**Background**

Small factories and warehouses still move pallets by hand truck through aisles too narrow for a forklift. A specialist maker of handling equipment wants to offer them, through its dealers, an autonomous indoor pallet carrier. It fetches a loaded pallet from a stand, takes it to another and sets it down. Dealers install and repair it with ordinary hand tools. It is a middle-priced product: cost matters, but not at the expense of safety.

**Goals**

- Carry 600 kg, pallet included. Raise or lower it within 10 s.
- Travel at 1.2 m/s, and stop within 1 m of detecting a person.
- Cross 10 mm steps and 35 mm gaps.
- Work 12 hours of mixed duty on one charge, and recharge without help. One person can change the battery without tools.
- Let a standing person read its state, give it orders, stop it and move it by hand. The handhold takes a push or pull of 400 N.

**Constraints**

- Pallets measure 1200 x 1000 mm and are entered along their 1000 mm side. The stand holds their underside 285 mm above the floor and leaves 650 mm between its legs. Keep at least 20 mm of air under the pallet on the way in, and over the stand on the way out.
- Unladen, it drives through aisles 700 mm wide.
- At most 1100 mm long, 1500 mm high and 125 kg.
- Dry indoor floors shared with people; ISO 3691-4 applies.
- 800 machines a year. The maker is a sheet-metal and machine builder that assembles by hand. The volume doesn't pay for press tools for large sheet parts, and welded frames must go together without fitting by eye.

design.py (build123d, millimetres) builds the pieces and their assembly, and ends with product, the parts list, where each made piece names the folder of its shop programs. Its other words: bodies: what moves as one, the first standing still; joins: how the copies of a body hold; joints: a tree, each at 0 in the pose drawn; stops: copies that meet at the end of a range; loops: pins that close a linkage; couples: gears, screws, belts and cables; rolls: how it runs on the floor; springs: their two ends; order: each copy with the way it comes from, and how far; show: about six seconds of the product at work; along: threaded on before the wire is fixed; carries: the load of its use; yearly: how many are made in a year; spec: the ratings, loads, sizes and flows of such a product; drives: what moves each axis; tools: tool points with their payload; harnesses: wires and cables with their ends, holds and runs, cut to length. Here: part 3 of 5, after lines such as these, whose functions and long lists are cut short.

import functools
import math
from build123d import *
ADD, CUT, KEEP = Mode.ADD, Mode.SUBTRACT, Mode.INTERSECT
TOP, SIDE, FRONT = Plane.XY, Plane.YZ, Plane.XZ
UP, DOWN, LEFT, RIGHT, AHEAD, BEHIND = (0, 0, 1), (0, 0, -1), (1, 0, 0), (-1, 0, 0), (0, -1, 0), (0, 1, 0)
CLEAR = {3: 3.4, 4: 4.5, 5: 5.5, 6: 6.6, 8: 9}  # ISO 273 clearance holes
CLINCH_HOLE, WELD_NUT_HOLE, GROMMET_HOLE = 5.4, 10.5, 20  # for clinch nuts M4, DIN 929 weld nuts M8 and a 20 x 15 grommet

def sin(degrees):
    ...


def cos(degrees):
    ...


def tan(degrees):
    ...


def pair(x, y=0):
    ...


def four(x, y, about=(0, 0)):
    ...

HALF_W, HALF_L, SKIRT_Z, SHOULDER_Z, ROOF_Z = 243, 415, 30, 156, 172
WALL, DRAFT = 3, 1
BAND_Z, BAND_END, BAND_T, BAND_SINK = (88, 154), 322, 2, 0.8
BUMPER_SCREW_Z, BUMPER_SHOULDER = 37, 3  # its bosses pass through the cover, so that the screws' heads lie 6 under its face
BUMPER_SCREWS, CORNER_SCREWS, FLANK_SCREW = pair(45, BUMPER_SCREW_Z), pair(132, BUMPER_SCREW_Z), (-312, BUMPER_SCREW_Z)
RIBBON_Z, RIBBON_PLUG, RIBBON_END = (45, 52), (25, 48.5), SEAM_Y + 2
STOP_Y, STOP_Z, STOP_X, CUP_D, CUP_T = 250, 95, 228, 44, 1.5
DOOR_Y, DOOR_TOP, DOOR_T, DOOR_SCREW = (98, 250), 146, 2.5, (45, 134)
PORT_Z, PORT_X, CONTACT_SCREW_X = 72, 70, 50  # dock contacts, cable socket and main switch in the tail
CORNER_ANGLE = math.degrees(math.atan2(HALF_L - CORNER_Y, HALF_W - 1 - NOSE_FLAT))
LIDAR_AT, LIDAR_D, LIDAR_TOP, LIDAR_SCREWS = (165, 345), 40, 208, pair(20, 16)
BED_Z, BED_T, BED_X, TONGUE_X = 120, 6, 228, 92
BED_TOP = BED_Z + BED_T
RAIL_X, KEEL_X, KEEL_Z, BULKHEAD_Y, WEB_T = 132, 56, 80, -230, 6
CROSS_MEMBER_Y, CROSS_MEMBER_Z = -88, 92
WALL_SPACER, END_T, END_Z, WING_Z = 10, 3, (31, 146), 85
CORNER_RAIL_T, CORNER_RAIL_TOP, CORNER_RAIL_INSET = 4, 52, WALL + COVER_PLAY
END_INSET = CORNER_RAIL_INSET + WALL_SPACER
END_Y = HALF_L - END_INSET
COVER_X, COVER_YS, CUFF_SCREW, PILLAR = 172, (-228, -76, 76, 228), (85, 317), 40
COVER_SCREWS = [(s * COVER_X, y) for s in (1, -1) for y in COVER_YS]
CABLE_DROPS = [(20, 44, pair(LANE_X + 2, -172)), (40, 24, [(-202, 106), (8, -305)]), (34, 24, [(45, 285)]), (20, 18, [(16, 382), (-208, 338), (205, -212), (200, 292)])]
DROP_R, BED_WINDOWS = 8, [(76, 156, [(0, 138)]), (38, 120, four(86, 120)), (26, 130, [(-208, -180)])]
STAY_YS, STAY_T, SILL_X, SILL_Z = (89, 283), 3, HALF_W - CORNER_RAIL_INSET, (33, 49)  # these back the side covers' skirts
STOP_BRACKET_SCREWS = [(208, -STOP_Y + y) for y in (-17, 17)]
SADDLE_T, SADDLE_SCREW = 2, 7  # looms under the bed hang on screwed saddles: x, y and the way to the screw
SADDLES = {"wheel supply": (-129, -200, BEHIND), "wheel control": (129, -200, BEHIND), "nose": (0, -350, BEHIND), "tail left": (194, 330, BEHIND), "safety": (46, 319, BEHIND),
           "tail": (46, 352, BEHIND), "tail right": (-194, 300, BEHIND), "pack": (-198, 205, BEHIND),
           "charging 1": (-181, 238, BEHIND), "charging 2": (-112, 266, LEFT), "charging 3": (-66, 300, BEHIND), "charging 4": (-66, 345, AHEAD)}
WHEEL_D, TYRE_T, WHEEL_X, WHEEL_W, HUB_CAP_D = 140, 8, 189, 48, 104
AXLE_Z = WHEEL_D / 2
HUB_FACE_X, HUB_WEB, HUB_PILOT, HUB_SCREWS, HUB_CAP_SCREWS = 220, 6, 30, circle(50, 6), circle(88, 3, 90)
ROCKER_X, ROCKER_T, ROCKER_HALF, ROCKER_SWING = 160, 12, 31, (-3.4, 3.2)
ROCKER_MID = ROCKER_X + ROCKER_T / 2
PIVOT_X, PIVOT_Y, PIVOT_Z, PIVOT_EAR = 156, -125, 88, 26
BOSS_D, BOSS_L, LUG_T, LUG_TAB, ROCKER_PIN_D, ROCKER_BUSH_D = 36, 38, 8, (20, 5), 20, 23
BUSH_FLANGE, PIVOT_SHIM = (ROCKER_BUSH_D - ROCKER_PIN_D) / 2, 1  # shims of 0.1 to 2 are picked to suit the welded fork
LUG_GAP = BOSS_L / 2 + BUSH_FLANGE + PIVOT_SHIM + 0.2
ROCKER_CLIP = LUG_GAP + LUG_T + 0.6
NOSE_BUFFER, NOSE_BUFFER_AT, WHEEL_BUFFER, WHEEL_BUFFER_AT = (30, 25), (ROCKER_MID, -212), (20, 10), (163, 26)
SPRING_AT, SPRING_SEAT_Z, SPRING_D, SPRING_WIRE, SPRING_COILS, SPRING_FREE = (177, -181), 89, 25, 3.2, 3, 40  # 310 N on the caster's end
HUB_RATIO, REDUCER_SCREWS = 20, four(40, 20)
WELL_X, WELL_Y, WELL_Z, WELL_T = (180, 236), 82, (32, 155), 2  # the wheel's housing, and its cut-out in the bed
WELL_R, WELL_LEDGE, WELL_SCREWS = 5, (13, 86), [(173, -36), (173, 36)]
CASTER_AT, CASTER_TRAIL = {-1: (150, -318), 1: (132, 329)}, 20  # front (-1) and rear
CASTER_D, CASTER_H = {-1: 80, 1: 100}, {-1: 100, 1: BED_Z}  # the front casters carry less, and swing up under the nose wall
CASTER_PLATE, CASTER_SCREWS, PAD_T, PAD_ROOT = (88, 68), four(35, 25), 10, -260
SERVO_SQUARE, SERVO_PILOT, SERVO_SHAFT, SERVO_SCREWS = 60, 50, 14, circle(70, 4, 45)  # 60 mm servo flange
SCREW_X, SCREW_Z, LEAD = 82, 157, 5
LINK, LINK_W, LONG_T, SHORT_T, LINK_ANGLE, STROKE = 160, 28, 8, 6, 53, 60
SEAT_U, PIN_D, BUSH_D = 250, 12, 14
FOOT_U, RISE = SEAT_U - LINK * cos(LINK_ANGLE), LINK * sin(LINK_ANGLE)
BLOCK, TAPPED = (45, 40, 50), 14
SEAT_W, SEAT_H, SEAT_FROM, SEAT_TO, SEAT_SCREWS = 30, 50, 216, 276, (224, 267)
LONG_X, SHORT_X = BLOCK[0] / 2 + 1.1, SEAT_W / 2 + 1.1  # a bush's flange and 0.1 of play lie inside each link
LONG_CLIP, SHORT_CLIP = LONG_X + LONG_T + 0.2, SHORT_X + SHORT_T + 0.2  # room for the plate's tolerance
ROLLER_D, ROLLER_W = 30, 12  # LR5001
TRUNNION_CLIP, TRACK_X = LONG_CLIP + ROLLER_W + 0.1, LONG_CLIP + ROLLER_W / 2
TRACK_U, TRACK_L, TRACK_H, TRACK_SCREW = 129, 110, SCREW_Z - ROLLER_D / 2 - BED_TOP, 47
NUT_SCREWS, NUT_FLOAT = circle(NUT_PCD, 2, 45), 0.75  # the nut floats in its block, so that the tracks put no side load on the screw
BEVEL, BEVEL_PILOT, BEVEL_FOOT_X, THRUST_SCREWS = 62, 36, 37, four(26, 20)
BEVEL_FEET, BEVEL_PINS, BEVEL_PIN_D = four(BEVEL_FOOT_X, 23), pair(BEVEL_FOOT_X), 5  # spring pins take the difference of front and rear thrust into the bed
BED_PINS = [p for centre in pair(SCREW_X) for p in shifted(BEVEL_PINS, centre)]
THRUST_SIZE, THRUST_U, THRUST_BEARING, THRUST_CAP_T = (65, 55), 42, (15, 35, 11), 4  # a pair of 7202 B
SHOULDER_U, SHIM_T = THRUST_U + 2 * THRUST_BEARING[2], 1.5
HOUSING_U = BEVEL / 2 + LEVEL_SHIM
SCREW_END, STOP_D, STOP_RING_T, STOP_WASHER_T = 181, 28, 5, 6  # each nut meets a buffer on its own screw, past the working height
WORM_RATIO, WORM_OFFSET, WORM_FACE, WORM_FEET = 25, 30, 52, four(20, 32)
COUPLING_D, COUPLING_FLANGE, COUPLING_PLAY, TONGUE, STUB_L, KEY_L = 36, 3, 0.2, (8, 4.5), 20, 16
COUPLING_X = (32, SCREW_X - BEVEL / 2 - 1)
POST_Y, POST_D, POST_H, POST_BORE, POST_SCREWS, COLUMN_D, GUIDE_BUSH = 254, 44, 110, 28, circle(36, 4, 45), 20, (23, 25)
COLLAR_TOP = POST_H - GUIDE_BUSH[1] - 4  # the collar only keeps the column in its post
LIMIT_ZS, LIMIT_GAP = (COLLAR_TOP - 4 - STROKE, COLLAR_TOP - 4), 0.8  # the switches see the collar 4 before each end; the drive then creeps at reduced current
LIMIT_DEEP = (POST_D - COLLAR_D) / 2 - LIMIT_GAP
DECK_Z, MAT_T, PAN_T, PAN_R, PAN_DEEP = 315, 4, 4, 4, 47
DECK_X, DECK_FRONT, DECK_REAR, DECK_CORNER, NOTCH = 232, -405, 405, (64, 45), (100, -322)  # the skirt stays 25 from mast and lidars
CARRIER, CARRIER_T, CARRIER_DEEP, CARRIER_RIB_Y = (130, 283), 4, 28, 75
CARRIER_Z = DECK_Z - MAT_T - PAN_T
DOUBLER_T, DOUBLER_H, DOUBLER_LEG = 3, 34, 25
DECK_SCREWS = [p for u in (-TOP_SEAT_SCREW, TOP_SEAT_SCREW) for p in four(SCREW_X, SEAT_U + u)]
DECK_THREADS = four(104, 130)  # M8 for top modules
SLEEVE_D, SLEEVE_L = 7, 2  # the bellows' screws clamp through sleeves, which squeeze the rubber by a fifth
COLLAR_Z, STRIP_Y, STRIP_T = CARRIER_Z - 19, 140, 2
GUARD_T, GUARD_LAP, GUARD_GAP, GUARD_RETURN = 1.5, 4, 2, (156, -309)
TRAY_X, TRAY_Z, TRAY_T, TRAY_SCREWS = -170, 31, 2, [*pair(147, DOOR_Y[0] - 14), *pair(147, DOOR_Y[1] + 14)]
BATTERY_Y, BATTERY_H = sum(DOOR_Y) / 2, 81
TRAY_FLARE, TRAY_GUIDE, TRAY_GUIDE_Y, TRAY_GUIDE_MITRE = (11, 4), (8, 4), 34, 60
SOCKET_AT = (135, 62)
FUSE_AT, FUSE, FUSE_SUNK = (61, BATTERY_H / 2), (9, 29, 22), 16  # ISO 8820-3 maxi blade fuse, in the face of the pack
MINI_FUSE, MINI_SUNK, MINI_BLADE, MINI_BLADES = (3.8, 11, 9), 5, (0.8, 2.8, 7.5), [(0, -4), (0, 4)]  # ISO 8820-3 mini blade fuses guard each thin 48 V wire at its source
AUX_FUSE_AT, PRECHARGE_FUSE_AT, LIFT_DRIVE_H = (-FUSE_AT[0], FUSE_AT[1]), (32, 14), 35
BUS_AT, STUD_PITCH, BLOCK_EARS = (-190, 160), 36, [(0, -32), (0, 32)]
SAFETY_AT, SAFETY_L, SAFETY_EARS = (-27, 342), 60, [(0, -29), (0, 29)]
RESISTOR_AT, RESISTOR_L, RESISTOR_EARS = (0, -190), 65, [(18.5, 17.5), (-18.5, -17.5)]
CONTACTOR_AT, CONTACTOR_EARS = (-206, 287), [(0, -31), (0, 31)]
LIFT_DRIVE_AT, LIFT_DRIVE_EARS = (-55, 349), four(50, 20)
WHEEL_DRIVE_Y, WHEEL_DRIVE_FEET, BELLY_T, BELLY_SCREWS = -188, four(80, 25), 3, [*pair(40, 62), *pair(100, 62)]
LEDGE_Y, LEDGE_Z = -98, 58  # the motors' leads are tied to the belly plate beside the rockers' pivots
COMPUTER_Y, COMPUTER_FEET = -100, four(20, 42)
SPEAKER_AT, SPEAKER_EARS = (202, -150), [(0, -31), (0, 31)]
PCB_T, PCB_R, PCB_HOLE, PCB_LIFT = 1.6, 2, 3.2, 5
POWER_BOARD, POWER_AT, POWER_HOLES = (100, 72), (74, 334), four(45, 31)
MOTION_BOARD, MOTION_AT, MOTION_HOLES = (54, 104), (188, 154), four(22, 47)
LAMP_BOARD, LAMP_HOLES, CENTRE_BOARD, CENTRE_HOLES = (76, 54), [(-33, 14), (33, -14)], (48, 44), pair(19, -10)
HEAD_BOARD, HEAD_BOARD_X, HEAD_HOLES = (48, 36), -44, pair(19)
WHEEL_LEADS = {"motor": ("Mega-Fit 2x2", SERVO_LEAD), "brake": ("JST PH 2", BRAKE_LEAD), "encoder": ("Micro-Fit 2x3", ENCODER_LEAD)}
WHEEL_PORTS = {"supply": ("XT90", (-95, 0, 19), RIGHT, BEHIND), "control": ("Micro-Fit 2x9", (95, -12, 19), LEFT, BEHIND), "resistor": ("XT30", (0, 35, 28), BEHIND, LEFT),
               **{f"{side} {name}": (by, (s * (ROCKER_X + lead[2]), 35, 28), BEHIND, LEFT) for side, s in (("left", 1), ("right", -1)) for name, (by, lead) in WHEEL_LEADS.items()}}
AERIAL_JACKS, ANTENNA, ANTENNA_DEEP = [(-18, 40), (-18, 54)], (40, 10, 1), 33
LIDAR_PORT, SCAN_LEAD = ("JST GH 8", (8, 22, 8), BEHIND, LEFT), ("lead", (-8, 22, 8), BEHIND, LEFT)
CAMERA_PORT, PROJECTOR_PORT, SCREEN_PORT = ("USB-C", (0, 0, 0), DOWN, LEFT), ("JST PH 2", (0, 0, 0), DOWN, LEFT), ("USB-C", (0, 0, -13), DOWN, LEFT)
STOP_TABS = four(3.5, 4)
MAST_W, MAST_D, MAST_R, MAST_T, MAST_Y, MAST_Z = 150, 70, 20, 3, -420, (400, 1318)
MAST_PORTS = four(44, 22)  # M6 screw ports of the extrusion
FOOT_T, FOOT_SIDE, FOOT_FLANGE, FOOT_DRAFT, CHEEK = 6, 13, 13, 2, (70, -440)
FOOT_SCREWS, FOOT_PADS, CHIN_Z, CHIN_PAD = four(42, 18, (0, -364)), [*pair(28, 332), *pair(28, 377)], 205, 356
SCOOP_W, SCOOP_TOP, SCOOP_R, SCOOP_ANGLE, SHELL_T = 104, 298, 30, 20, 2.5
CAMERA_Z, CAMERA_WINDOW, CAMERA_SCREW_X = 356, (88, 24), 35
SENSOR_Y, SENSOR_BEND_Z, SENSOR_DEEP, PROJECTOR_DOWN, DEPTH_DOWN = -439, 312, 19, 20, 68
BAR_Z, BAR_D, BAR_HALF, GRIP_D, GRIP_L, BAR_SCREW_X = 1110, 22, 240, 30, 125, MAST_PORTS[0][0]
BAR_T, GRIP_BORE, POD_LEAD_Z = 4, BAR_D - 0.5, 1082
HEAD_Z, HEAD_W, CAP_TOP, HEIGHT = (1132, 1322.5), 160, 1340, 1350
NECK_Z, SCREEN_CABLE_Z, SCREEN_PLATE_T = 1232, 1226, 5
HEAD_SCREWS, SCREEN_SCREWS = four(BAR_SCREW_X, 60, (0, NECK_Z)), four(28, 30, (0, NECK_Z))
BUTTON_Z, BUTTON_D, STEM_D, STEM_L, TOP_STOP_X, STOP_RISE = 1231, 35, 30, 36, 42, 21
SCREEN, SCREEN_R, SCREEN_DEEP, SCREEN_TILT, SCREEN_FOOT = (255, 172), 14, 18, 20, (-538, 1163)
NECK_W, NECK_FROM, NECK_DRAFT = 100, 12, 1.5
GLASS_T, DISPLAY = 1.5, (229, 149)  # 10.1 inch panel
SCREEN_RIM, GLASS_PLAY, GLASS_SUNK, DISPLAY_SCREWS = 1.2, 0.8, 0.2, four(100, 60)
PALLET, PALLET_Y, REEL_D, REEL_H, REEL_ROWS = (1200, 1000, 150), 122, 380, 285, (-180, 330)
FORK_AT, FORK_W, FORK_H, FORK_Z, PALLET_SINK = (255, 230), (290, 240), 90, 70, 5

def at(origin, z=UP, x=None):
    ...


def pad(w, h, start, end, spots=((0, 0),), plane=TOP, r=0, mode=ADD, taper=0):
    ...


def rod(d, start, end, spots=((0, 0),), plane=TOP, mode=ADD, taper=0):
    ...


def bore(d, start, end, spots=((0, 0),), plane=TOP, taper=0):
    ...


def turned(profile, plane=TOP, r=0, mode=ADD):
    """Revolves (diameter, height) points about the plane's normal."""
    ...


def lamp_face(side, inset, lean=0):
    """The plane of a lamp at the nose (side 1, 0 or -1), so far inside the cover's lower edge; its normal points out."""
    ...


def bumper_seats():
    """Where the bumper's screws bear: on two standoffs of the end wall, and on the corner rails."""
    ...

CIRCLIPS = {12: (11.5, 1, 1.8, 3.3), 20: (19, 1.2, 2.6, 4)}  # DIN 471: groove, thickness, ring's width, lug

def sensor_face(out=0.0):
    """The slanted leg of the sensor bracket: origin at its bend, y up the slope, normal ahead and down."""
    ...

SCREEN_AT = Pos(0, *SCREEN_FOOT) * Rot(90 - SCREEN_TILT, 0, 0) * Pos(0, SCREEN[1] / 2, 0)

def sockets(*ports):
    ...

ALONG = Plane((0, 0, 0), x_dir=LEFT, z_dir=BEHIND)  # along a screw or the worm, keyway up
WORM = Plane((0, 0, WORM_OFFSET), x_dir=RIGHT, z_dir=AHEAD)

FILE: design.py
def panel_unit(head_d, head_h, deep, pit=0):
    """A unit for a 16.2 panel hole: its collar seats at z = 0, and its M16 x 1 barrel points to -z."""
    with BuildPart() as unit:
        turned([(0, -deep), (14.6, -deep), (14.6, -10), (16, -10), (16, 0), (head_d, 0), (head_d, head_h), (0, head_h)], r=[0, 0, 0, 0, 0, 0, 1, 0])
        if pit:
            bore(12, head_h - pit, head_h)
    return unit.part


def make_stop_switch():
    body = panel_unit(20, 8, 22)
    with BuildPart() as switch:
        add(body)
        pad(2.8, 0.5, -28, -22, STOP_TABS)
    return switch.part


def mushroom(d, high):
    with BuildPart() as head:
        turned([(0, 0), (d, 0), (d, high), (0, high)], r=[0, 1.5, 4, 0])
    return head.part


def make_assist_switch():
    """Clamps round the handlebar, which runs along z; the switch hangs toward -y."""
    with BuildPart() as pod:
        rod(40, 0, 36)
        pad(30, 42, 0, 36, [(0, -21)], r=5)
        rod(10, 0, 22, [(y, 12) for y in (-9, 9)], Plane((0, 0, 0), x_dir=BEHIND, z_dir=LEFT).offset(-22))
        rod(9.8, -MAST_T - 1, 0, [(0, POD_LEAD_Z - BAR_Z)])  # its lead's bush, which also keeps it from turning
        bore(BAR_D, 0, 36)
    return pod.part


def make_touchscreen():
    """Screwed to the back of its shell, so that the glass stands free in the rebate."""
    inset = SCREEN_RIM + GLASS_PLAY
    with BuildPart() as screen:
        pad(SCREEN[0] - 2 * inset, SCREEN[1] - 2 * inset, -GLASS_T - GLASS_SUNK, -GLASS_SUNK, r=SCREEN_R - inset)
        pad(*DISPLAY, -7, -GLASS_T, r=2)
        rod(9, WALL - SCREEN_DEEP, -7, DISPLAY_SCREWS)
        bore(4, WALL - SCREEN_DEEP, -7.5, DISPLAY_SCREWS)
        pad(80, 50, -13, -7, r=2)  # its controller
        sockets(SCREEN_PORT)
    return screen.part


def make_limit_switch():
    with BuildPart() as switch:
        rod(8, 0, 22)
        with BuildSketch(TOP.offset(LIMIT_DEEP)):
            RegularPolygon(6.5, 6, major_radius=False)
        extrude(amount=3)
    return switch.part


def make_tie_mount():
    """The bundle runs along x, over the bridge."""
    with BuildPart() as mount:
        pad(13, 13, 0, 1.2, r=1.5)
        pad(9, 4, 1.2, 4.4)
        pad(5, 4, 1.2, 3, mode=CUT)
    return mount.part


def make_tie_saddle():
    """Its screw lies ahead of the bridge, under the bundle."""
    with BuildPart() as saddle:
        pad(SADDLE_SCREW + 10, 10, 0, SADDLE_T, [(SADDLE_SCREW / 2, 0)], r=2)
        pad(7, 4, SADDLE_T, 4.4)
        pad(4, 4, SADDLE_T, 3.3, mode=CUT)
        bore(CLEAR[3], 0, SADDLE_T, [(SADDLE_SCREW, 0)])
    return saddle.part


# Standard parts
def ring(d, outside, high):
    with BuildPart() as part:
        rod(outside, 0, high)
        bore(d, 0, high)
    return part.part


def bearing_rings(d, outside, wide):
    split_d = d + 0.38 * (outside - d)
    return ring(d, split_d, wide), ring(split_d + 0.06, outside, wide)


def flanged_bush(d, outside, long, flange):
    with BuildPart() as bush:
        rod(outside, 0, long)
        rod(flange, 0, (outside - d) / 2)
        bore(d, 0, long)
    return bush.part


def make_track_roller():
    with BuildPart() as roller:
        rod(ROLLER_D, 0.6, ROLLER_W - 0.6)
        rod(17, 0, ROLLER_W)
        bore(PIN_D, 0, ROLLER_W)
    return roller.part


def circlip(d):
    groove, t, wide, lug = CIRCLIPS[d]
    with BuildPart() as clip:
        rod(groove + 1.6 * wide, 0, t, [(0, -0.2 * wide)])
        pad(3 * lug, lug + 1, 0, t, [(0, (groove + lug - 1) / 2)], r=1)
        bore(groove, 0, t)
        pad(lug - 0.4, groove, 0, t, [(0, groove / 2)], mode=CUT)
        bore(1.7, 0, t, pair(lug, (groove + lug - 1) / 2))
    return clip.part


def key(w, long):
    """DIN 6885 A; it lies along z and rises toward -y."""
    with BuildPart() as part:
        with BuildSketch(FRONT):
            SlotOverall(long, w, rotation=90)
        extrude(amount=w)
    return part.part


def hexagon_nut(d, flats, high):
    with BuildPart() as nut:
        with BuildSketch():
            RegularPolygon(flats / 2, 6, major_radius=False)
            Circle(d / 2, mode=CUT)
        extrude(amount=high)
    return nut.part


def standoff(d, long):
    """Male-female; its hexagon stands on z = 0."""
    with BuildPart() as part:
        with BuildSketch():
            RegularPolygon({3: 5.5, 4: 7}[d] / 2, 6, major_radius=False)
        extrude(amount=long)
        rod(d, -6, 0)
        bore(d, max(long - 10, 0.8), long)
    return part.part


def buffer(d, high, thread, long):
    with BuildPart() as part:
        turned([(0, -long), (thread, -long), (thread, 0), (d, 0), (d, high), (0, high)], r=[0, 0, 0, 0, 1.5, 0])
    return part.part


def spring_pin(d, wall, long=16):
    with BuildPart() as pin:
        rod(d, 0, long)
        chamfer(pin.edges().filter_by(GeomType.CIRCLE), d / 10)
        bore(d - 2 * wall, 0, long)
        pad(d, d / 10, 0, long, [(d / 2, 0)], mode=CUT)
    return pin.part


def make_spring_pin():
    return spring_pin(8, 1.5)


def make_spring_pin_5x16():
    return spring_pin(BEVEL_PIN_D, 1)


def make_clinch_nut():
    with BuildPart() as nut:
        turned([(4, -0.9), (CLINCH_HOLE, -0.9), (CLINCH_HOLE, 0), (7.9, 0), (7.9, 2), (4, 2)])
    return nut.part


def make_weld_nut():
    body = hexagon_nut(8, 14, 6.5)
    with BuildPart() as nut:
        add(body)
        turned([(8, -0.9), (WELD_NUT_HOLE - 0.1, -0.9), (WELD_NUT_HOLE - 0.1, 0), (8, 0)])
    return nut.part


def make_grommet():
    """Its wall lies between z = 0 and -3."""
    with BuildPart() as grommet:
        turned([(15, 2), (25, 2), (25, 0), (GROMMET_HOLE, 0), (GROMMET_HOLE, -3), (25, -3), (25, -5), (15, -5)], r=[0.4, 0.8, 0.8, 0, 0, 0.8, 0.8, 0.4])
    return grommet.part


def edging(w, long):
    """Channel strip, as it lies round a cable hole of the bed."""
    with BuildPart() as strip:
        pad(w, long, 0, BED_T, r=DROP_R)
        for z in (-1, BED_T):
            pad(w + 4, long + 4, z, z + 1, r=DROP_R + 2)
        pad(w - 2, long - 2, -1, BED_T + 1, r=DROP_R - 1, mode=CUT)
    return strip.part


HEADS = {  # across, high, key
    "Cap": {3: (5.5, 3, 2.5), 4: (7, 4, 3), 5: (8.5, 5, 4), 6: (10, 6, 5), 8: (13, 8, 6)},  # ISO 4762
    "Button": {3: (5.7, 1.65, 2), 4: (7.6, 2.2, 2.5), 5: (9.5, 2.75, 3), 6: (10.5, 3.3, 4), 8: (14, 4.4, 5)},  # ISO 7380
}

def screw(kind, d, long):
    across, high, flats = HEADS[kind][d]
    head = [(across, 0.9 * high), (across - 0.2 * high, high)] if kind == "Cap" else [(across, 0.15 * high), (0.85 * across, 0.55 * high), (0.5 * across, high)]
    with BuildPart() as part:
        turned([(0, -long), (0.8 * d, -long), (d, 0.1 * d - long), (d, 0), (across, 0), *head, (0, high)])
        with BuildSketch(TOP.offset(high)):
            RegularPolygon(flats / 2, 6, major_radius=False)
        extrude(amount=-0.55 * high, mode=CUT)
    return part.part


def make_tapping_screw():
    with BuildPart() as part:
        turned([(0, -9.5), (0.6, -9.5), (2.9, -7.2), (2.9, 0), (5.5, 0), (5.5, 1.4), (3.6, 2.4), (0, 2.4)])
        pad(3, 0.7, 1.1, 2.4, mode=CUT)
        pad(0.7, 3, 1.1, 2.4, mode=CUT)
    return part.part


def make_thumb_screw():
    with BuildPart() as part:
        turned([(0, -20), (4, -20), (4, 0), (16, 0), (16, 3.5), (0, 3.5)], r=[0, 0.4, 0, 0.4, 0.8, 0])
    return part.part


def make_rocker_bush():
    return flanged_bush(ROCKER_PIN_D, ROCKER_BUSH_D, 11.5, 30)


def make_circlip_20():
    return circlip(ROCKER_PIN_D)


def make_key_5x16():
    return key(5, KEY_L)


def make_rocker_buffer():
    return buffer(*WHEEL_BUFFER, 6, 6)


def make_nose_buffer():
    return buffer(*NOSE_BUFFER, 8, 10)


def make_spring_guide():
    return buffer(SPRING_D - 2 * SPRING_WIRE - 1, 8, 4, 6)


def make_pivot_shim():
    return ring(ROCKER_PIN_D + 0.1, 28, PIVOT_SHIM)


def make_key_4x20():
    return key(4, 20)


def make_screw_locknut():
    return hexagon_nut(15, 19, 8)


def make_thrust_bearing_inner():
    return bearing_rings(*THRUST_BEARING)[0]


def make_thrust_bearing_outer():
    return bearing_rings(*THRUST_BEARING)[1]


def make_shim_ring():
    return ring(15.1, 21, SHIM_T)


def make_stop_ring():
    return ring(20, STOP_D, STOP_RING_T)


def shoulder_screw(long, thread, head):
    """M4, with a shoulder of 5."""
    tip = -long - thread
    with BuildPart() as part:
        turned([(0, tip), (3.2, tip), (4, tip + 0.4), (4, -long), (5, -long), (5, 0), (9, 0), (9, head), (0, head)])
        with BuildSketch(TOP.offset(head)):
            RegularPolygon(1.25, 6, major_radius=False)
        extrude(amount=-2, mode=CUT)
    return part.part


def make_shoulder_screw():
    return shoulder_screw(10, 8, 4)


def make_bumper_screw():
    return shoulder_screw(BUMPER_SHOULDER, 5, 2.5)


def make_rest_pad():
    return buffer(20, 30, 6, 8)


def make_link_spacer():
    return ring(12.2, 18, SEAT_W)


def make_circlip_12():
    return circlip(PIN_D)


def make_long_link_bush():
    return flanged_bush(PIN_D, BUSH_D, LONG_T + 1, 20)


def make_short_link_bush():
    return flanged_bush(PIN_D, BUSH_D, SHORT_T + 1, 20)


def make_guide_bush():
    return ring(COLUMN_D, *GUIDE_BUSH)


def make_stop_mushroom():
    return mushroom(30, STOP_RISE - 8)


def make_panel_nut():
    return hexagon_nut(16, 19, 3)


def make_bellows_sleeve():
    return ring(4.3, SLEEVE_D, SLEEVE_L)


def make_main_switch():
    return panel_unit(19, 11, 14, 0.6)


def make_charge_socket():
    return panel_unit(19, 11, 14, 9)


def make_stem_nut():
    return hexagon_nut(20, 24, 5)


def make_shortcut_switch():
    return panel_unit(22, 3, 18)


def make_shortcut_knob():
    return mushroom(BUTTON_D, 20)


def make_top_camera():
    return panel_unit(20, 1.5, 18, 0.6)


# The load
def make_pallet():
    w, deep, high = PALLET
    with BuildPart() as pallet:
        pad(w, deep, 0, high, r=15)
        for plane, half, mid, wide in zip((FRONT, SIDE), (deep / 2, w / 2), FORK_AT, FORK_W):
            pad(wide, FORK_H, -half, half, pair(mid, FORK_Z), plane, 6, CUT)
            for s in (1, -1):  # ribbed panels over the fork openings, and a channel in each middle block
                face, floor = s * half, s * (half - PALLET_SINK)
                pad(wide / 3 - 5, 23, face, floor, [p for k in (-1, 0, 1) for p in pair(mid + k * wide / 3, high - 18)], plane, 2, CUT)
                pad(mid / 2, high, face, floor, [(0, high / 2)], plane, mode=CUT)
        pad(280, 230, 0, 30, four(*FORK_AT), r=15, mode=CUT)
        pad(40, 60, high - PALLET_SINK, high, four(w / 2 - 70, deep / 2 - 70), r=6, mode=CUT)
        for z in range(20, high - 15, 15):  # notches that hold stretch film
            pad(20, 20, z, z + 5, four(w / 2, deep / 2), mode=CUT)
    return pallet.part


def make_reel():
    with BuildPart() as reel:
        turned([(60, 0), (REEL_D, 0), (REEL_D, 14), (160, 14), (160, REEL_H - 14), (REEL_D, REEL_H - 14), (REEL_D, REEL_H), (60, REEL_H)], r=[0, 4, 4, 0, 0, 4, 4, 0])
    return reel.part


def make_reel_cable():
    turns, high = 18, REEL_H - 28
    with BuildPart() as coil:
        lay = [(REEL_D - 30 - 10 * (k % 3 == 0), high * k / (3 * turns)) for k in range(3 * turns + 1)]
        turned([(160, 0), *lay, (160, high)])
    return coil.part


# Where the copies stand. Each entry of FITTED is a piece, the set that these copies belong to, and their places.
FITTED = []
HOME, ROUND, FLIP = Location(), Rot(0, 0, 180), Rot(180, 0, 0)
SIDES, ENDS = {"left": 1, "right": -1}, {"front": -1, "rear": 1}
CORNERS = {f"{end} {side}": (s, e) for end, e in ENDS.items() for side, s in SIDES.items()}
SILLS = [signs for corner, signs in CORNERS.items() if corner != "rear left"]  # the battery leaves at the rear left


def fit(piece, group, *spots):
    FITTED.append((piece, group, spots))


def on(base, spots, z=0, turn=HOME):
    base = Location(base) if isinstance(base, Plane) else base
    return [base * Pos(x, y, z) * turn for x, y in spots]


def placed(piece, shape):
    return [spot * shape for name, _, spots in FITTED if name == piece for spot in spots]


def named(*groups):
    """Name and place of the copies in these sets."""
    count, found = {}, {}
    for piece, group, spots in FITTED:
        for spot in spots:
            count[piece] = count.get(piece, 0) + 1
            if group in groups:
                found[f"{piece}-{count[piece]}"] = spot
    return found


def copies(*groups):
    return list(named(*groups))


def one(group):
    return copies(group)[0]


BED, UNDER_BED = Pos(0, 0, BED_TOP), Pos(0, 0, BED_Z)
fit("Bed", "bed", UNDER_BED)
fit("Rail", "rails", *[Pos(x, 0, BED_TOP) * Location(SIDE) for x in (RAIL_X, -RAIL_X - WEB_T)])
fit("Keel", "keels", *[Location(SIDE.offset(x)) for x in (KEEL_X, -KEEL_X - WEB_T)])
fit("Bulkhead", "bulkhead", Location(FRONT.offset(-BULKHEAD_Y)))
fit("Nose wall", "front wall", HOME)
fit("Tail wall", "rear wall", ROUND)
fit("Cross member", "cross member", Location(FRONT.offset(-CROSS_MEMBER_Y)))
fit("Tray guide", "tray guides", *on(UNDER_BED, [(0, BATTERY_Y + k * TRAY_GUIDE_Y) for k in (1, -1)]))
fit("Door bar", "door bar", Pos(BED_X - PAD_T, BATTERY_Y, DOOR_SCREW[1]) * Location(SIDE))
for s, e in CORNERS.values():
    flank = HOME if s > 0 else ROUND
    fit("Skirt stay", f"stays {s} {e}", *[flank * Location(FRONT.offset(-s * e * y - STAY_T / 2)) for y in STAY_YS])
    over = HOME if s * e < 0 else Pos(0, 0, END_Z[0] + CORNER_RAIL_TOP) * Rot(0, 180, 0)
    fit("Corner rail", f"corner rail {s} {e}", (HOME if e < 0 else ROUND) * over)
    if (s, e) in SILLS:
        fit("Sill", f"sill {s} {e}", flank * Pos(SILL_X - STAY_T, s * e * sum(STAY_YS) / 2, sum(SILL_Z) / 2) * Location(SIDE))
for w, long, spots in CABLE_DROPS:
    fit(f"Edging {w}x{long}", "edgings", *on(UNDER_BED, spots))


def fit_servo(name, flange):
    for piece in ("Servo stator", "Servo brake", "Servo encoder"):
        fit(piece, f"{name} motor", flange)
    fit("Servo rotor", f"{name} rotor", flange)
    fit("Key 5x16", f"{name} motor key", flange * Pos(0, 3 - SERVO_SHAFT / 2, 19))
    fit("Cap screw M5x16", f"{name} motor screws", *on(flange, SERVO_SCREWS, -7, FLIP))


SERVOS = {"lift": Pos(0, WORM_FACE, SCREW_Z) * Location(WORM) * ROUND}
for side, s in SIDES.items():
    axle = at((0, 0, AXLE_Z), (s, 0, 0), (0, 0, -s))  # z runs outward
    pivot = Pos(s * PIVOT_X, PIVOT_Y, PIVOT_Z) * Location(SIDE)
    reducer = axle * Pos(0, 0, ROCKER_X + ROCKER_T)
    SERVOS[side] = axle * Pos(0, 0, ROCKER_X)
    fit("Pivot lug", "lugs", pivot * Pos(0, 0, LUG_GAP), pivot * Pos(0, 0, -LUG_GAP - LUG_T))
    fit("Rocker arm", f"{side} arm", Pos(s * ROCKER_MID - ROCKER_T / 2, 0, AXLE_Z) * Location(SIDE))
    fit("Rocker boss", f"{side} boss", pivot * Pos(0, 0, -BOSS_L / 2))
    fit("Rocker pad", f"{side} pad", at((s * CASTER_AT[-1][0], CASTER_AT[-1][1], CASTER_H[-1] + PAD_T / 2), (0, 0, s), (s, 0, 0)) * Pos(0, 0, -PAD_T / 2))
    fit("Spring seat", f"{side} spring seat", at((0, 0, SPRING_SEAT_Z - WEB_T / 2), (0, 0, s), (s, 0, 0)) * Pos(0, 0, -WEB_T / 2))
    coil = Pos(s * SPRING_AT[0], SPRING_AT[1])
    fit("Rocker spring", f"{side} spring", coil * Pos(0, 0, SPRING_SEAT_Z))
    fit("Spring guide", f"{side} spring guide", coil * Pos(0, 0, SPRING_SEAT_Z))
    fit("Spring guide", "upper spring guides", coil * UNDER_BED * FLIP)
    fit("Nose buffer", f"{side} buffers", Pos(s * NOSE_BUFFER_AT[0], NOSE_BUFFER_AT[1], BED_Z) * FLIP)
    fit("Rocker buffer", f"{side} buffers", Pos(s * WHEEL_BUFFER_AT[0], WHEEL_BUFFER_AT[1], BED_Z) * FLIP)
    fit("Rocker pin", f"{side} rocker pin", pivot)
    for turn in (HOME, FLIP):
        fit("Rocker bush", f"{side} rocker bushes", pivot * turn * Pos(0, 0, -BOSS_L / 2 - BUSH_FLANGE))
        fit("Pivot shim", f"{side} pivot shims", pivot * turn * Pos(0, 0, BOSS_L / 2 + BUSH_FLANGE + 0.1))
        fit("Circlip 20", f"{side} rocker clips", pivot * turn * Pos(0, 0, ROCKER_CLIP + 0.05))
    fit("Hub reducer", f"{side} reducer", reducer * Rot(0, 0, 90))
    fit("Hub sun", f"{side} sun", reducer)
    fit("Hub carrier", f"{side} carrier", reducer)
    fit("Cap screw M6x20", f"{side} reducer screws", *on(reducer * Rot(0, 0, 90), REDUCER_SCREWS, -ROCKER_T, FLIP))
    fit_servo(side, SERVOS[side])
    fit("Wheel housing", f"{side} wheel housing", HOME if s > 0 else ROUND)
    fit("Button screw M4x8", f"{side} wheel housing screws", *on(BED, [(s * x, y) for x, y in WELL_SCREWS], WELL_T))
    fit("Wheel hub", f"{side} hub", axle * Pos(0, 0, WHEEL_X))
    fit("Tyre", f"{side} tyre", axle * Pos(0, 0, WHEEL_X))
    fit("Cap screw M6x16", f"{side} wheel screws", *on(axle, HUB_SCREWS, HUB_FACE_X + HUB_WEB))
    fit("Hub cap", f"{side} hub cap", axle * Pos(0, 0, WHEEL_X + WHEEL_W - 4))
    fit("Button screw M3x8", f"{side} hub cap screws", *on(axle, HUB_CAP_SCREWS, WHEEL_X + WHEEL_W - 2))

LIFT = Pos(0, 0, SCREW_Z)
fit("Worm gearbox", "worm gearbox", LIFT)
fit("Worm", "worm", LIFT * Location(WORM) * ROUND * Location(WORM).inverse())
fit("Worm wheel", "worm wheel", LIFT * Rot(90, 0, 0))
fit("Button screw M6x16", "worm screws", *on(UNDER_BED, WORM_FEET, 0, FLIP))
fit_servo("lift", SERVOS["lift"])
for side, s in SIDES.items():
    hubs = {"inner": at((s * COUPLING_X[0], 0, SCREW_Z), (s, 0, 0), (0, 0, -s)), "outer": at((s * COUPLING_X[1], 0, SCREW_Z), (-s, 0, 0), (0, s, 0))}
    for name, hub in hubs.items():
        fit("Coupling hub", f"{side} {name} hub", hub)
        fit("Key 5x16", f"{side} {name} key", hub * Pos(0, 3 - SERVO_SHAFT / 2, -STUB_L / 2))
    fit("Coupling disc", f"{side} disc", hubs["inner"] * Pos(0, 0, COUPLING_FLANGE + COUPLING_PLAY) * Rot(0, 0, 90))
    box = Pos(s * SCREW_X, 0, SCREW_Z) * (HOME if s > 0 else ROUND)
    fit("Bevel gearbox", f"{side} bevel", box)
    fit("Bevel pinion", f"{side} pinion", box)
    fit("Bevel wheel", f"{side} bevel wheel", box)
    fit("Cap screw M5x16", "bevel screws", *on(box, BEVEL_FEET, 10 - BEVEL / 2))
fit("Spring pin 5x16", "bevel pins", *on(UNDER_BED, BED_PINS))


def across(base, u, z, x=0, way=1):
    """A place on a pivot of the linkage, with its z along the pin."""
    return base * at((x, u, z), (way, 0, 0), (0, way, 0))


LINK_PIVOTS = {"foot": (FOOT_U, 0), "knee": ((FOOT_U + SEAT_U) / 2, RISE / 2), "top": (SEAT_U, RISE), "seat": (SEAT_U, 0)}
for corner, (s, e) in CORNERS.items():
    swivel, caster = Pos(s * CASTER_AT[e][0], CASTER_AT[e][1], 0), "Front caster" if e < 0 else "Caster"
    fit(f"{caster} plate", f"{corner} caster", swivel)
    fit(f"{caster} fork", f"{corner} fork", swivel)
    fit(f"{caster} wheels", f"{corner} caster wheels", swivel * Pos(0, CASTER_TRAIL, CASTER_D[e] / 2))
    fit("Cap screw M8x16" if e < 0 else "Cap screw M8x12", f"{corner} caster screws", *on(swivel, CASTER_SCREWS, CASTER_H[e] - 6, FLIP))
    base = Pos(s * SCREW_X, 0, SCREW_Z) * (HOME if e > 0 else ROUND)  # y runs from the axle toward the end
    axis, floor, hand = base * Location(ALONG), base * Pos(0, 0, BED_TOP - SCREW_Z), "LH" if e > 0 else "RH"
    fit(f"Ball screw {hand}", f"{corner} screw", axis)
    fit("Key 4x20", f"{corner} screw key", axis * Pos(0, -3.5, 18))
    fit("Screw locknut", f"{corner} locknut", axis * Pos(0, 0, THRUST_U) * FLIP)
    for k in (0, 1):
        fit("Thrust bearing inner", f"{corner} thrust inner {k}", axis * Pos(0, 0, THRUST_U + k * THRUST_BEARING[2]))
        fit("Thrust bearing outer", f"{corner} thrust outer {k}", axis * Pos(0, 0, THRUST_U + k * THRUST_BEARING[2]))
    fit("Shim ring", f"{corner} shim", axis * Pos(0, 0, SHOULDER_U))
    fit("Thrust housing", f"{corner} housing", axis * Pos(0, 0, HOUSING_U))
    fit("Level shim", f"{corner} level shim", axis * Pos(0, 0, BEVEL / 2))
    fit("Thrust cap", f"{corner} thrust cap", axis * Pos(0, 0, SHOULDER_U))
    fit("Cap screw M5x45", f"{corner} housing screws", *on(axis, THRUST_SCREWS, SHOULDER_U + THRUST_CAP_T))
    fit("Stop ring", f"{corner} stop ring", axis * Pos(0, 0, SCREW_END - STOP_RING_T))
    fit("Stop washer", f"{corner} stop washer", axis * Pos(0, 0, SCREW_END))
    fit("Button screw M8x16", f"{corner} stop screw", axis * Pos(0, 0, SCREW_END + STOP_WASHER_T))
    fit(f"Ball nut {hand}", f"{corner} nut", axis * Pos(0, 0, FOOT_U - BLOCK[1] / 2))
    fit("Nut block", f"{corner} block", base * Pos(0, FOOT_U, 0))
    fit("Shoulder screw", f"{corner} nut screws", *on(axis, NUT_SCREWS, FOOT_U - BLOCK[1] / 2 - 10, FLIP))
    fit("Track", "tracks", *on(floor, pair(TRACK_X, TRACK_U)))
    fit("Cap screw M5x22", "track screws", *on(floor, four(TRACK_X, TRACK_SCREW, (0, TRACK_U)), TRACK_H))
    fit("Bottom seat", f"{corner} seat", floor * Pos(0, SEAT_U, 0))
    fit("Spring pin", "spring pins", floor * Pos(0, SEAT_U, -BED_T))
    fit("Button screw M6x16", "seat screws", *on(floor, [(0, u) for u in SEAT_SCREWS], -BED_T, FLIP))
    fit("Rest pad", "rest pads", floor * Pos(0, SEAT_U, SEAT_H))
    fit("Top seat", f"{corner} top seat", base * Pos(0, SEAT_U, CARRIER_Z - CARRIER_T - SCREW_Z))
    fit("Link spacer", f"{corner} spacer", across(base, *LINK_PIVOTS["knee"], -SEAT_W / 2))
    for pin, piece, clip in (("knee", "Long pin", LONG_CLIP), ("top", "Long pin", LONG_CLIP), ("seat", "Short pin", SHORT_CLIP), ("foot", None, TRUNNION_CLIP)):
        if piece:
            fit(piece, f"{corner} {pin} pin", across(base, *LINK_PIVOTS[pin], 0, -s * e))
        fit("Circlip 12", f"{corner} {pin} clips", *[across(base, *LINK_PIVOTS[pin], k * clip, k) for k in (1, -1)])
    for k in (1, -1):
        fit("Long link", f"{corner} long link {k}", base * at((k * (LONG_X + LONG_T / 2) - LONG_T / 2, FOOT_U, 0), LEFT, (0, cos(LINK_ANGLE), sin(LINK_ANGLE))))
        fit("Short link", f"{corner} short link {k}", base * at((k * (SHORT_X + SHORT_T / 2) - SHORT_T / 2, SEAT_U, 0), LEFT, (0, -cos(LINK_ANGLE), sin(LINK_ANGLE))))
        fit("Long link bush", f"{corner} long bushes {k}", *[across(base, *LINK_PIVOTS[pin], k * (LONG_X - 1), k) for pin in ("foot", "knee", "top")])
        fit("Short link bush", f"{corner} short bushes {k}", *[across(base, *LINK_PIVOTS[pin], k * (SHORT_X - 1), k) for pin in ("seat", "knee")])
        fit("Track roller", f"{corner} rollers", across(base, FOOT_U, 0, k * LONG_CLIP, k))

DECK = Pos(0, 0, CARRIER_Z)
for end, e in ENDS.items():
    post = BED * Pos(0, e * POST_Y, 0) * (HOME if e > 0 else ROUND)
    fit("Guide post", f"{end} post", post)
    fit("Guide bush", f"{end} guide bush", post * Pos(0, 0, POST_H - GUIDE_BUSH[1]))
    fit("Guide column", f"{end} column", post * Pos(0, 0, COLLAR_TOP))
    fit("Button screw M5x16", "post screws", *on(post, POST_SCREWS, -BED_T, FLIP))
    fit("Button screw M8x16", "column screws", DECK * Pos(0, e * POST_Y, 0))
LIMITS = [at((0, POST_Y - POST_D / 2 + LIMIT_DEEP, BED_TOP + z), AHEAD, LEFT) for z in LIMIT_ZS]
fit("Limit switch", "limit switches", *LIMITS)
fit("Deck carrier", "deck carrier", DECK)
fit("Carrier rib", "carrier ribs", *[DECK * Pos(0, 0, -CARRIER_T) * Location(FRONT.offset(e * CARRIER_RIB_Y - CARRIER_T / 2)) for e in (1, -1)])
fit("Deck pan", "deck pan", DECK * Pos(0, 0, PAN_T))
fit("Weld nut", "weld nuts", *on(DECK, DECK_THREADS, -CARRIER_T, FLIP))
for s, e in CORNERS.values():
    fit("Deck doubler", "doublers", DECK * Pos(s * DECK_X, DECK_REAR if e > 0 else DECK_FRONT, -PAN_R - DOUBLER_H / 2) * Rot(90 - 90 * e, 90 - 90 * s, 0))
fit("Notch cheek", "cheeks", *[DECK * Location(SIDE.offset(x)) for x in (NOTCH[0] + 1, -NOTCH[0] - 1 - DOUBLER_T)])
fit("Deck mat", "deck mat", DECK * Pos(0, 0, PAN_T))
fit("Button screw M6x16", "deck screws", *on(DECK, DECK_SCREWS, PAN_T))
fit("Bellows", "bellows", HOME)


def fit_board(piece, name, base, holes):
    fit("Standoff M3x5", f"{name} standoffs", *on(base, holes))
    fit(piece, name, *on(base, [(0, 0)], PCB_LIFT))
    fit("Button screw M3x5", f"{name} screws", *on(base, holes, PCB_LIFT + PCB_T))


def fit_stop(name, panel, thick):
    fit("Stop switch", f"{name} stop", panel)
    fit("Stop mushroom", f"{name} stop", panel * Pos(0, 0, 8))
    fit("Panel nut", f"{name} stop nut", panel * Pos(0, 0, -thick) * FLIP)


CAP = Pos(0, MAST_Y, MAST_Z[1])
STOPS, LIDARS = {"head": Pos(TOP_STOP_X, MAST_Y, HEIGHT - STOP_RISE)}, {}
for end, side, half in (("front", "left", HOME), ("rear", "right", ROUND)):  # the base's skin repeats after half a turn
    LIDARS[end] = half * Pos(-LIDAR_AT[0], -LIDAR_AT[1], END_Z[1] + END_T) * Rot(0, 0, -CORNER_ANGLE)
    STOPS[side] = half * at((STOP_X, -STOP_Y, STOP_Z), LEFT, BEHIND)
    fit("Lidar shelf", f"{end} shelf", LIDARS[end] * Pos(0, 0, -END_T))
    fit("Lidar", f"{end} lidar", LIDARS[end])
    fit("Button screw M3x20", f"{end} lidar screws", *on(LIDARS[end], LIDAR_SCREWS, 17))
    fit("Nose cover" if end == "front" else "Tail cover", f"{end} cover", half)
    fit(f"{side.title()} cover", f"{side} cover", half)
    fit("Band", f"{end} band", half)
    for k in (1, 0, -1):
        fit_board("Lamp board" if k else "Centre board", f"{end} lamp {k}", half * Location(lamp_face(k, END_INSET)), LAMP_HOLES if k else CENTRE_HOLES)
        fit("Lamp lens" if k else "Centre lens", f"{end} lenses", half * Location(lamp_face(k, BAND_SINK, DRAFT)))
    fit("Bumper", f"{end} bumper", half)
    fit("Ribbon switch", f"{end} ribbon", half)
    fit("Clinch nut", f"{end} wall nuts", *on(half * Location(FRONT), BUMPER_SCREWS, END_Y - END_T, FLIP))
    fit("Standoff M4x10", "bumper standoffs", *on(half * Location(FRONT), BUMPER_SCREWS, END_Y))
    fit("Bumper screw", f"{end} bumper screws", *[half * Location(seat.offset(BUMPER_SHOULDER)) for seat in bumper_seats()])
    fit("Stop bracket", f"{side} stop bracket", half)
    fit("Stop cup", f"{side} stop cup", STOPS[side])
    fit_stop(side, STOPS[side], CUP_T + 2)
    fit("Button screw M4x6", f"{side} stop screws", *on(half, STOP_BRACKET_SCREWS, BED_Z - 2, FLIP))
    cuff = half * Pos(0, 0, ROOF_Z + SLEEVE_L)
    fit("Lower guard", f"{side} guard", cuff)
    fit("Upper guard", "upper guards", half * DECK)
    fit("Clamp strip", f"{end} cuff strip", cuff * Pos(0, -CUFF_SCREW[1], 0))
    fit("Button screw M4x16", "cover screws", *on(cuff, [(COVER_X, y) for y in COVER_YS], GUARD_T), *on(cuff, pair(CUFF_SCREW[0], -CUFF_SCREW[1]), STRIP_T))
    for strip in on(half * Location(FRONT), [(0, COLLAR_Z)], CARRIER[1] + SLEEVE_L) + on(half * Location(SIDE), pair(STRIP_Y, COLLAR_Z), CARRIER[0] + SLEEVE_L):
        fit("Clamp strip", "collar strips", strip)
        fit("Bellows sleeve", "collar sleeves", *on(strip, pair(CUFF_SCREW[0]), -SLEEVE_L))
        fit("Button screw M4x8", "collar screws", *on(strip, pair(CUFF_SCREW[0]), STRIP_T))
fit("Bellows sleeve", "cuff sleeves", *on(HOME, COVER_SCREWS + four(*CUFF_SCREW), ROOF_Z))
fit("Standoff M4x40", "cover standoffs", *on(BED, COVER_SCREWS + four(*CUFF_SCREW)))

TAIL = ROUND * Location(FRONT.offset(END_Y)) * Pos(0, PORT_Z, 0)
SOCKET = at((TRAY_X - TRAY_T, *SOCKET_AT), RIGHT, BEHIND)
DOOR = Pos(BED_X + 3, BATTERY_Y, 0) * Location(SIDE)
fit("Battery tray", "tray", HOME)
fit("Button screw M5x8", "tray screws", *on(UNDER_BED, TRAY_SCREWS, -TRAY_T, FLIP))
fit("Battery socket", "battery socket", SOCKET)
fit("Clinch nut", "tray nuts", *on(SOCKET, pair(25), -TRAY_T, FLIP))
fit("Button screw M4x8", "socket screws", *on(SOCKET, pair(25), 3))
fit("Battery", "battery", Pos(0, BATTERY_Y, TRAY_Z + TRAY_T))
for piece, spot, sunk in (("Main fuse", FUSE_AT, FUSE_SUNK), ("Auxiliary fuse", AUX_FUSE_AT, MINI_SUNK)):
    fit(piece, "pack fuses", *on(DOOR * Pos(0, TRAY_Z + TRAY_T), [spot], -sunk))
fit("Precharge fuse", "precharge fuse", *on(BED * Pos(*LIFT_DRIVE_AT), [PRECHARGE_FUSE_AT], LIFT_DRIVE_H - MINI_SUNK))
fit("Battery door", "door", DOOR)
fit("Thumb screw", "door screws", *on(DOOR, pair(*DOOR_SCREW), HALF_W - 1 - BED_X - 3))
fit("Dock contacts", "dock contacts", TAIL)
fit("Clinch nut", "rear wall nuts", *on(TAIL, pair(CONTACT_SCREW_X), -END_T, FLIP))
fit("Button screw M4x8", "contact screws", *on(TAIL, pair(CONTACT_SCREW_X), 3))
fit("Main switch", "main switch", TAIL * Pos(-PORT_X, 0, 0))
fit("Charge socket", "charge socket", TAIL * Pos(PORT_X, 0, 0))
fit("Panel nut", "tail nuts", *on(TAIL, pair(PORT_X), -END_T, FLIP))
for piece, spot, ears in (("Return bus", BUS_AT, BLOCK_EARS), ("Contactor", CONTACTOR_AT, CONTACTOR_EARS),
                          ("Lift drive", LIFT_DRIVE_AT, LIFT_DRIVE_EARS), ("Speaker", SPEAKER_AT, SPEAKER_EARS)):
    fit(piece, "bed units", BED * Pos(*spot))
    fit("Button screw M4x8", "bed unit screws", *on(BED * Pos(*spot), ears, 3))
for piece, spot, ears in (("Safety controller", SAFETY_AT, SAFETY_EARS), ("Brake resistor", RESISTOR_AT, RESISTOR_EARS)):
    fit(piece, "hung units", UNDER_BED * Pos(*spot) * FLIP)
    fit("Button screw M4x8", "hung unit screws", *on(UNDER_BED * Pos(*spot) * FLIP, ears, 3))
fit("Computer", "computer", BED * Pos(0, COMPUTER_Y))
fit("Button screw M4x12", "computer screws", *on(UNDER_BED * Pos(0, COMPUTER_Y), COMPUTER_FEET, 0, FLIP))
fit("Belly plate", "belly", HOME)
fit("Button screw M5x8", "belly screws", *on(FRONT, BELLY_SCREWS, WEB_T + BELLY_T - BULKHEAD_Y))
fit("Wheel drive", "wheel drive", Pos(0, WHEEL_DRIVE_Y, TRAY_Z + BELLY_T))
fit("Button screw M4x10", "wheel drive screws", *on(Pos(0, WHEEL_DRIVE_Y, TRAY_Z), WHEEL_DRIVE_FEET, 0, FLIP))
fit_board("Power board", "power board", BED * Pos(*POWER_AT), POWER_HOLES)
fit_board("Motion board", "motion board", BED * Pos(*MOTION_AT), MOTION_HOLES)

MAST, UPRIGHT = Pos(0, MAST_Y, 0), Location(FRONT.offset(-SENSOR_Y))
SENSORS = {"front camera": UPRIGHT * Pos(0, CAMERA_Z), "floor camera": Location(sensor_face()) * Pos(0, -DEPTH_DOWN), "projector": Location(sensor_face()) * Pos(0, -PROJECTOR_DOWN)}
fit("Mast foot", "foot", HOME)
fit("Cap screw M8x20", "foot screws", *on(UNDER_BED, FOOT_SCREWS, 0, FLIP))
fit("Mast", "mast", MAST)
fit("Cap screw M6x30", "mast screws", *[MAST * Pos(x, y, MAST_Z[0] - FOOT_FLANGE - (y + 5) * tan(DRAFT)) * FLIP for x, y in MAST_PORTS])
fit("Standoff M4x40", "sensor standoffs", *on(UPRIGHT, FOOT_PADS, -2 - PILLAR))
fit("Standoff M4x60", "chin standoff", *on(FRONT, [(0, CHIN_Z)], CHIN_PAD))
fit("Sensor bracket", "sensor bracket", HOME)
fit("Button screw M4x8", "sensor bracket screws", *on(UPRIGHT, FOOT_PADS))
fit("Clinch nut", "sensor bracket nuts", *on(UPRIGHT, pair(CAMERA_SCREW_X, CAMERA_Z), -2, FLIP))
fit("Standoff M4x15", "brow standoffs", *on(UPRIGHT, pair(CAMERA_SCREW_X, CAMERA_Z)))
for name, spot in SENSORS.items():
    fit("Projector" if name == "projector" else "Depth camera", name, spot)
    fit("Button screw M3x8", "sensor screws", *on(spot, pair(14 if name == "projector" else 22), -2, FLIP))
fit("Projector lens", "projector", SENSORS["projector"] * Pos(0, 0, SENSOR_DEEP - 1))
fit("Sensor cover", "sensor cover", HOME)
fit("Button screw M4x8", "sensor cover screws", *on(UPRIGHT, pair(CAMERA_SCREW_X, CAMERA_Z), 15 + SHELL_T), *on(FRONT, [(0, CHIN_Z)], CHIN_PAD + 60 + SHELL_T))
fit("Handlebar", "handlebar", MAST * Pos(0, 0, BAR_Z))
fit("Button screw M4x30", "handlebar screws", *on(MAST * Location(FRONT), pair(BAR_SCREW_X, BAR_Z), -MAST_D / 2, FLIP))
fit("Assist switch", "assist switch", MAST * at((MAST_W / 2, 0, BAR_Z), LEFT, BEHIND))
fit("Bar sleeve", "bar sleeve", MAST * at((-MAST_W / 2, 0, BAR_Z), RIGHT, BEHIND))

for s in SIDES.values():
    fit("Grip", "grips", MAST * at((s * (BAR_HALF - GRIP_L), 0, BAR_Z), (s, 0, 0), BEHIND))
    stem = MAST * at((s * MAST_W / 2, 0, BUTTON_Z), (s, 0, 0), BEHIND)
    fit("Button stem", "button stems", stem)
    fit("Stem nut", "stem nuts", stem * Pos(0, 0, -MAST_T) * FLIP)
    fit("Shortcut switch", f"shortcut {s}", stem * Pos(0, 0, STEM_L))
    fit("Shortcut knob", f"shortcut {s}", stem * Pos(0, 0, STEM_L + 3))
fit("Light cap", "light cap", CAP)
fit_stop("head", STOPS["head"], SHELL_T)
fit("Top camera", "top camera", Pos(0, MAST_Y, CAP_TOP))
fit("Panel nut", "top camera nut", Pos(0, MAST_Y, CAP_TOP - SHELL_T) * FLIP)
HEAD_BOARD_AT = CAP * Pos(HEAD_BOARD_X, 0, 9) * FLIP
fit("Head board", "head board", HEAD_BOARD_AT)
fit("Tapping screw", "head board screws", *on(HEAD_BOARD_AT, HEAD_HOLES, PCB_T))
fit("Head front", "head front", MAST)
fit("Head back", "head back", MAST * ROUND)
fit("Button screw M4x10", "head back screws", *on(MAST * ROUND * Location(FRONT), HEAD_SCREWS, MAST_D / 2 + SHELL_T))
fit("Screen shell", "screen shell", SCREEN_AT)
fit("Screen plate", "screen plate", *on(MAST * Location(FRONT), [(0, NECK_Z)], MAST_D / 2 + SHELL_T + WALL))
fit("Button screw M4x14", "screen screws", *on(MAST * Location(FRONT), SCREEN_SCREWS, MAST_D / 2 - MAST_T, FLIP))
fit("Grommet", "grommet", *on(MAST * Location(FRONT), [(0, SCREEN_CABLE_Z)], MAST_D / 2))
for s in SIDES.values():
    inner_wall = NECK_W / 2 - WALL - (ANTENNA_DEEP - NECK_FROM) * tan(NECK_DRAFT)
    fit("Antenna", "antennas", SCREEN_AT * at((s * inner_wall, 0, -ANTENNA_DEEP), (-s * cos(NECK_DRAFT), 0, sin(NECK_DRAFT)), BEHIND))
fit("Touchscreen", "touchscreen", SCREEN_AT)
fit("Button screw M4x8", "touchscreen screws", *on(SCREEN_AT, DISPLAY_SCREWS, -SCREEN_DEEP, FLIP))

fit("Pallet", "pallet", Pos(0, PALLET_Y, DECK_Z))
for tier in (0, 1):
    reels = on(Pos(0, 0, DECK_Z + PALLET[2] + tier * REEL_H), [(k * (REEL_D + 4), y) for y in REEL_ROWS for k in (-1, 0, 1)])
    fit("Reel", f"reels {tier}", *reels)
    fit("Reel cable", f"reels {tier}", *[reel * Pos(0, 0, 14) for reel in reels])


def point(base, x=0, y=0, z=0):
    return [round(v, 2) for v in on(base, [(x, y)], z)[0].position]


def heading(base, way):
    return [round(v, 4) + 0 for v in (base * Pos(way)).position - base.position]


def plug(copy, by, spot, out, row=LEFT, **more):
    """A harness's end on a bought unit, given in that unit's coordinates."""
    piece, count = copy.rsplit("-", 1)
    base = [place for name, _, spots in FITTED if name == piece for place in spots][int(count) - 1]
    turned_too = {word: heading(base, way) if word == "exit" else {pin: point(base, *p) for pin, p in way.items()} if word == "pins" else way for word, way in more.items()}
    return {"on": copy, "by": by, "at": point(base, *spot), "out": heading(base, out), "row": heading(base, row), **turned_too}


def tie(group, spot, normal, along, d):
    """Fits a tie mount, and holds a bundle of diameter d on it."""
    fit("Tie mount", f"{group} ties", at(spot, normal, along))
    return {"tie": copies(f"{group} ties")[-1], "at": point(at(spot, normal), z=4.5 + d / 2), "along": along}


def bed_tie(x, y, d, along=BEHIND):
    return tie("bed", (x, y, BED_TOP), UP, along, d)


def saddle(foot, normal, along, d):
    """Screws a saddle on, and holds a bundle of diameter d on it."""
    spot = at(foot, normal, along)
    fit("Tie saddle", "saddles", spot)
    fit("Button screw M3x6", "saddle screws", spot * Pos(SADDLE_SCREW, 0, SADDLE_T))
    return {"tie": copies("saddles")[-1], "at": point(spot, z=4.5 + d / 2), "along": along}


def hung(name, d):
    x, y, along = SADDLES[name]
    return saddle((x, y, BED_Z), DOWN, along, d)


def socket(board_name, ref="J1", **more):
    return {"board": one(board_name), "ref": ref, **more}


def terminal(copy, y, z, out):
    return plug(copy, "ring M5", (0, y, z), out, UP)


def stop_tabs(name):
    tabs = {pin: (x, y, -22) for pin, (x, y) in zip(("11", "12", "21", "22"), STOP_TABS)}
    return plug(one(f"{name} stop"), "spade 2.8", (0, 0, -22), DOWN, pins=tabs)


def wire(net, a, b, size="AWG26", amps=0.15):
    colour = "red" if "+" in net else "black" if net == "GND" or net.endswith("-") else "orange" if "STO" in net else "white"
    return [net, a, b, f"{size} {colour}", amps]


def ribbon(nets, a, first_a, b, first_b=1, **more):
    """Wires between pins that follow each other at both ends."""
    return [wire(net, f"{a}.{first_a + k}", f"{b}.{first_b + k}", **more) for k, net in enumerate(nets)]


def feed(user, to, size="AWG26", amps=0.15):
    """A unit's supply and return from the power board."""
    pin = 2 * list(SUPPLIES).index(user) + 1
    return ribbon([SUPPLIES[user], "GND"], "power", pin, to, size=size, amps=amps)


def safe_pin(net):
    return next((end, pins.index(net) + 1) for end, pins in SAFE_PINS.items() if net in pins)


def safety(net, to, **more):
    """A wire from the safety controller."""
    return wire(net, "{}.{}".format(*safe_pin(net)), to, **more)


def can_cable(a, pin_a, b, pin_b):
    cores = [[net, str(pin_a + k), str(pin_b + k), colour, 0.05] for k, (net, colour) in enumerate(zip(CAN, ("yellow", "green")))]
    return {"kind": "2x0.14 twisted pair CAN cable, 120 ohm", "d": 3, "from": a, "to": b, "cores": cores}


def end_fittings(end):
    """Ends and wires of the three lamps, the lidar and the bumper at the nose or tail."""
    lamps = {f"{end} {side} lamp": socket(f"{end} lamp {-k * ENDS[end]}") for side, k in (("left", 1), ("centre", 0), ("right", -1))}
    lidar, bumper, letter = f"{end} lidar", f"{end} bumper", end[0].upper()
    ends = {**lamps, lidar: plug(one(lidar), *LIDAR_PORT), bumper: plug(one(f"{end} ribbon"), "JST PH 2", (RIBBON_PLUG[0], 6 - HALF_L, RIBBON_PLUG[1]), BEHIND)}
    wires = [w for k, lamp in enumerate(lamps) for w in ribbon(["+24V", f"{LAMPS[end][k]}>RETURN"], f"motion {end}", 1 + 2 * k, lamp)]
    wires += [safety(f"{net}_{letter}", f"{lidar}.{k}", **SIGNAL) for k, net in enumerate(CASES, 5)]
    return ends, wires + feed(lidar, lidar) + [w for k in (1, 2) for w in (safety(f"FIELD_{letter}{k}", f"{lidar}.{2 + k}"), safety(f"BUMP_{letter}{k}", f"{bumper}.{k}"))]


def servo_lead(name, part):
    return plug(copies(f"{name} motor")[list(WHEEL_LEADS).index(part)], "lead", WHEEL_LEADS[part][1], AHEAD)


def wheel_harnesses(side):
    """Both are tied to the belly plate beside the rocker's pivot, so that the plugs don't feel its swing."""
    def port(part):
        return plug("Wheel drive-1", *WHEEL_PORTS[f"{side} {part}"], keyed="by its colour")

    def held(part, d):
        return {"t1": tie("belly", (port(part)["at"][0], LEDGE_Y, LEDGE_Z), UP, BEHIND, d)}

    return [{"name": f"{side.title()} motor", "after": "@wheel drive", "holds": held("motor", 7.5),
             "ends": {"drive": port("motor"), "release": port("brake"), "motor": servo_lead(side, "motor"), "brake": servo_lead(side, "brake")},
             "runs": [{"via": ["drive", 42, "t1", 70, "motor"], "cover": "twisted"}, ["release", 62, "t1", 76, "brake"]],
             "wires": PHASES + ribbon(BRAKE, "release", 1, "brake", size="AWG24", amps=0.3)},
            {"name": f"{side.title()} encoder", "after": "@wheel drive", "holds": held("encoder", 4.2), "ends": {"drive": port("encoder"), "encoder": servo_lead(side, "encoder")},
             "runs": [["drive", 48, "t1", 68, "encoder"]], "cables": [ENCODER_CABLE]}]


def mast_tie(x, wall, z, d=2):
    return tie("mast", (x, MAST_Y + wall * (MAST_D / 2 - MAST_T), z), (0, -wall, 0), UP, d)


def key_harness(name, lead, held, run):
    net = f"KEY_{name.upper()}"
    return {"name": f"{name.title()} key", "after": "@mast", "ends": {"key": lead, "board": socket("head board", f"J{KEYS.index(net) + 2}", keyed="by its colour")},
            "holds": {"t1": mast_tie(*held)}, "runs": [{"via": run, "cover": "twisted"}], "wires": ribbon([f"{net}_SW", "GND"], "board", 1, "key")}


def pod_harness():
    """The handlebar switch comes with its lead; both plugs pass the mast's side hole, and reach the head board above the mast's open top."""
    lead = plug("Assist switch-1", "lead", (0, POD_LEAD_Z - BAR_Z, -MAST_T - 1), DOWN)
    pod = key_harness("assist", lead, (0, -1, 1190, 3), ["key", 150, [30, -442, BAR_Z], "t1", 182, [-28, -440, 1250], "board"])
    pod["ends"]["release"] = socket("head board", "J5")
    pod["runs"].append({"via": ["t1", 180, [-14, -438, 1250], "release"], "cover": "twisted"})
    pod["wires"] += ribbon(RELEASE_KEY, "release", 1, "key", 3)
    return pod


# The boards' plugs, from pin 1 on
KEYS = ["KEY_RIGHT", "KEY_ASSIST", "KEY_LEFT"]
LAMPS = {end: [f"LAMP_{end[0].upper()}{side}" for side in "LCR"] for end in ENDS}
CAN, BRAKE = ["CANH", "CANL"], ["BRAKE+", "BRAKE-"]
SUPPLIES = {"pack": "+48V", "computer": "+48V_PC", **dict.fromkeys(("motion", "front lidar", "rear lidar"), "+24V"), **dict.fromkeys(("safety", "wheel drive", "lift drive"), "+24V_DRIVE")}
POWER_PINS = [*[net for rail in SUPPLIES.values() for net in (rail, "GND")], "PRECHARGE", "PRE_COIL"]
LAMP_PINS = {end: [net for lamp in LAMPS[end] for net in ("+24V", lamp)] for end in ENDS}
MAST_PINS, WATCH = ["+24V", "MARK", "+24V", "CAP", "GND", *KEYS], ["ALIVE", "RESTART", "DOCKING", "STOP_OK"]
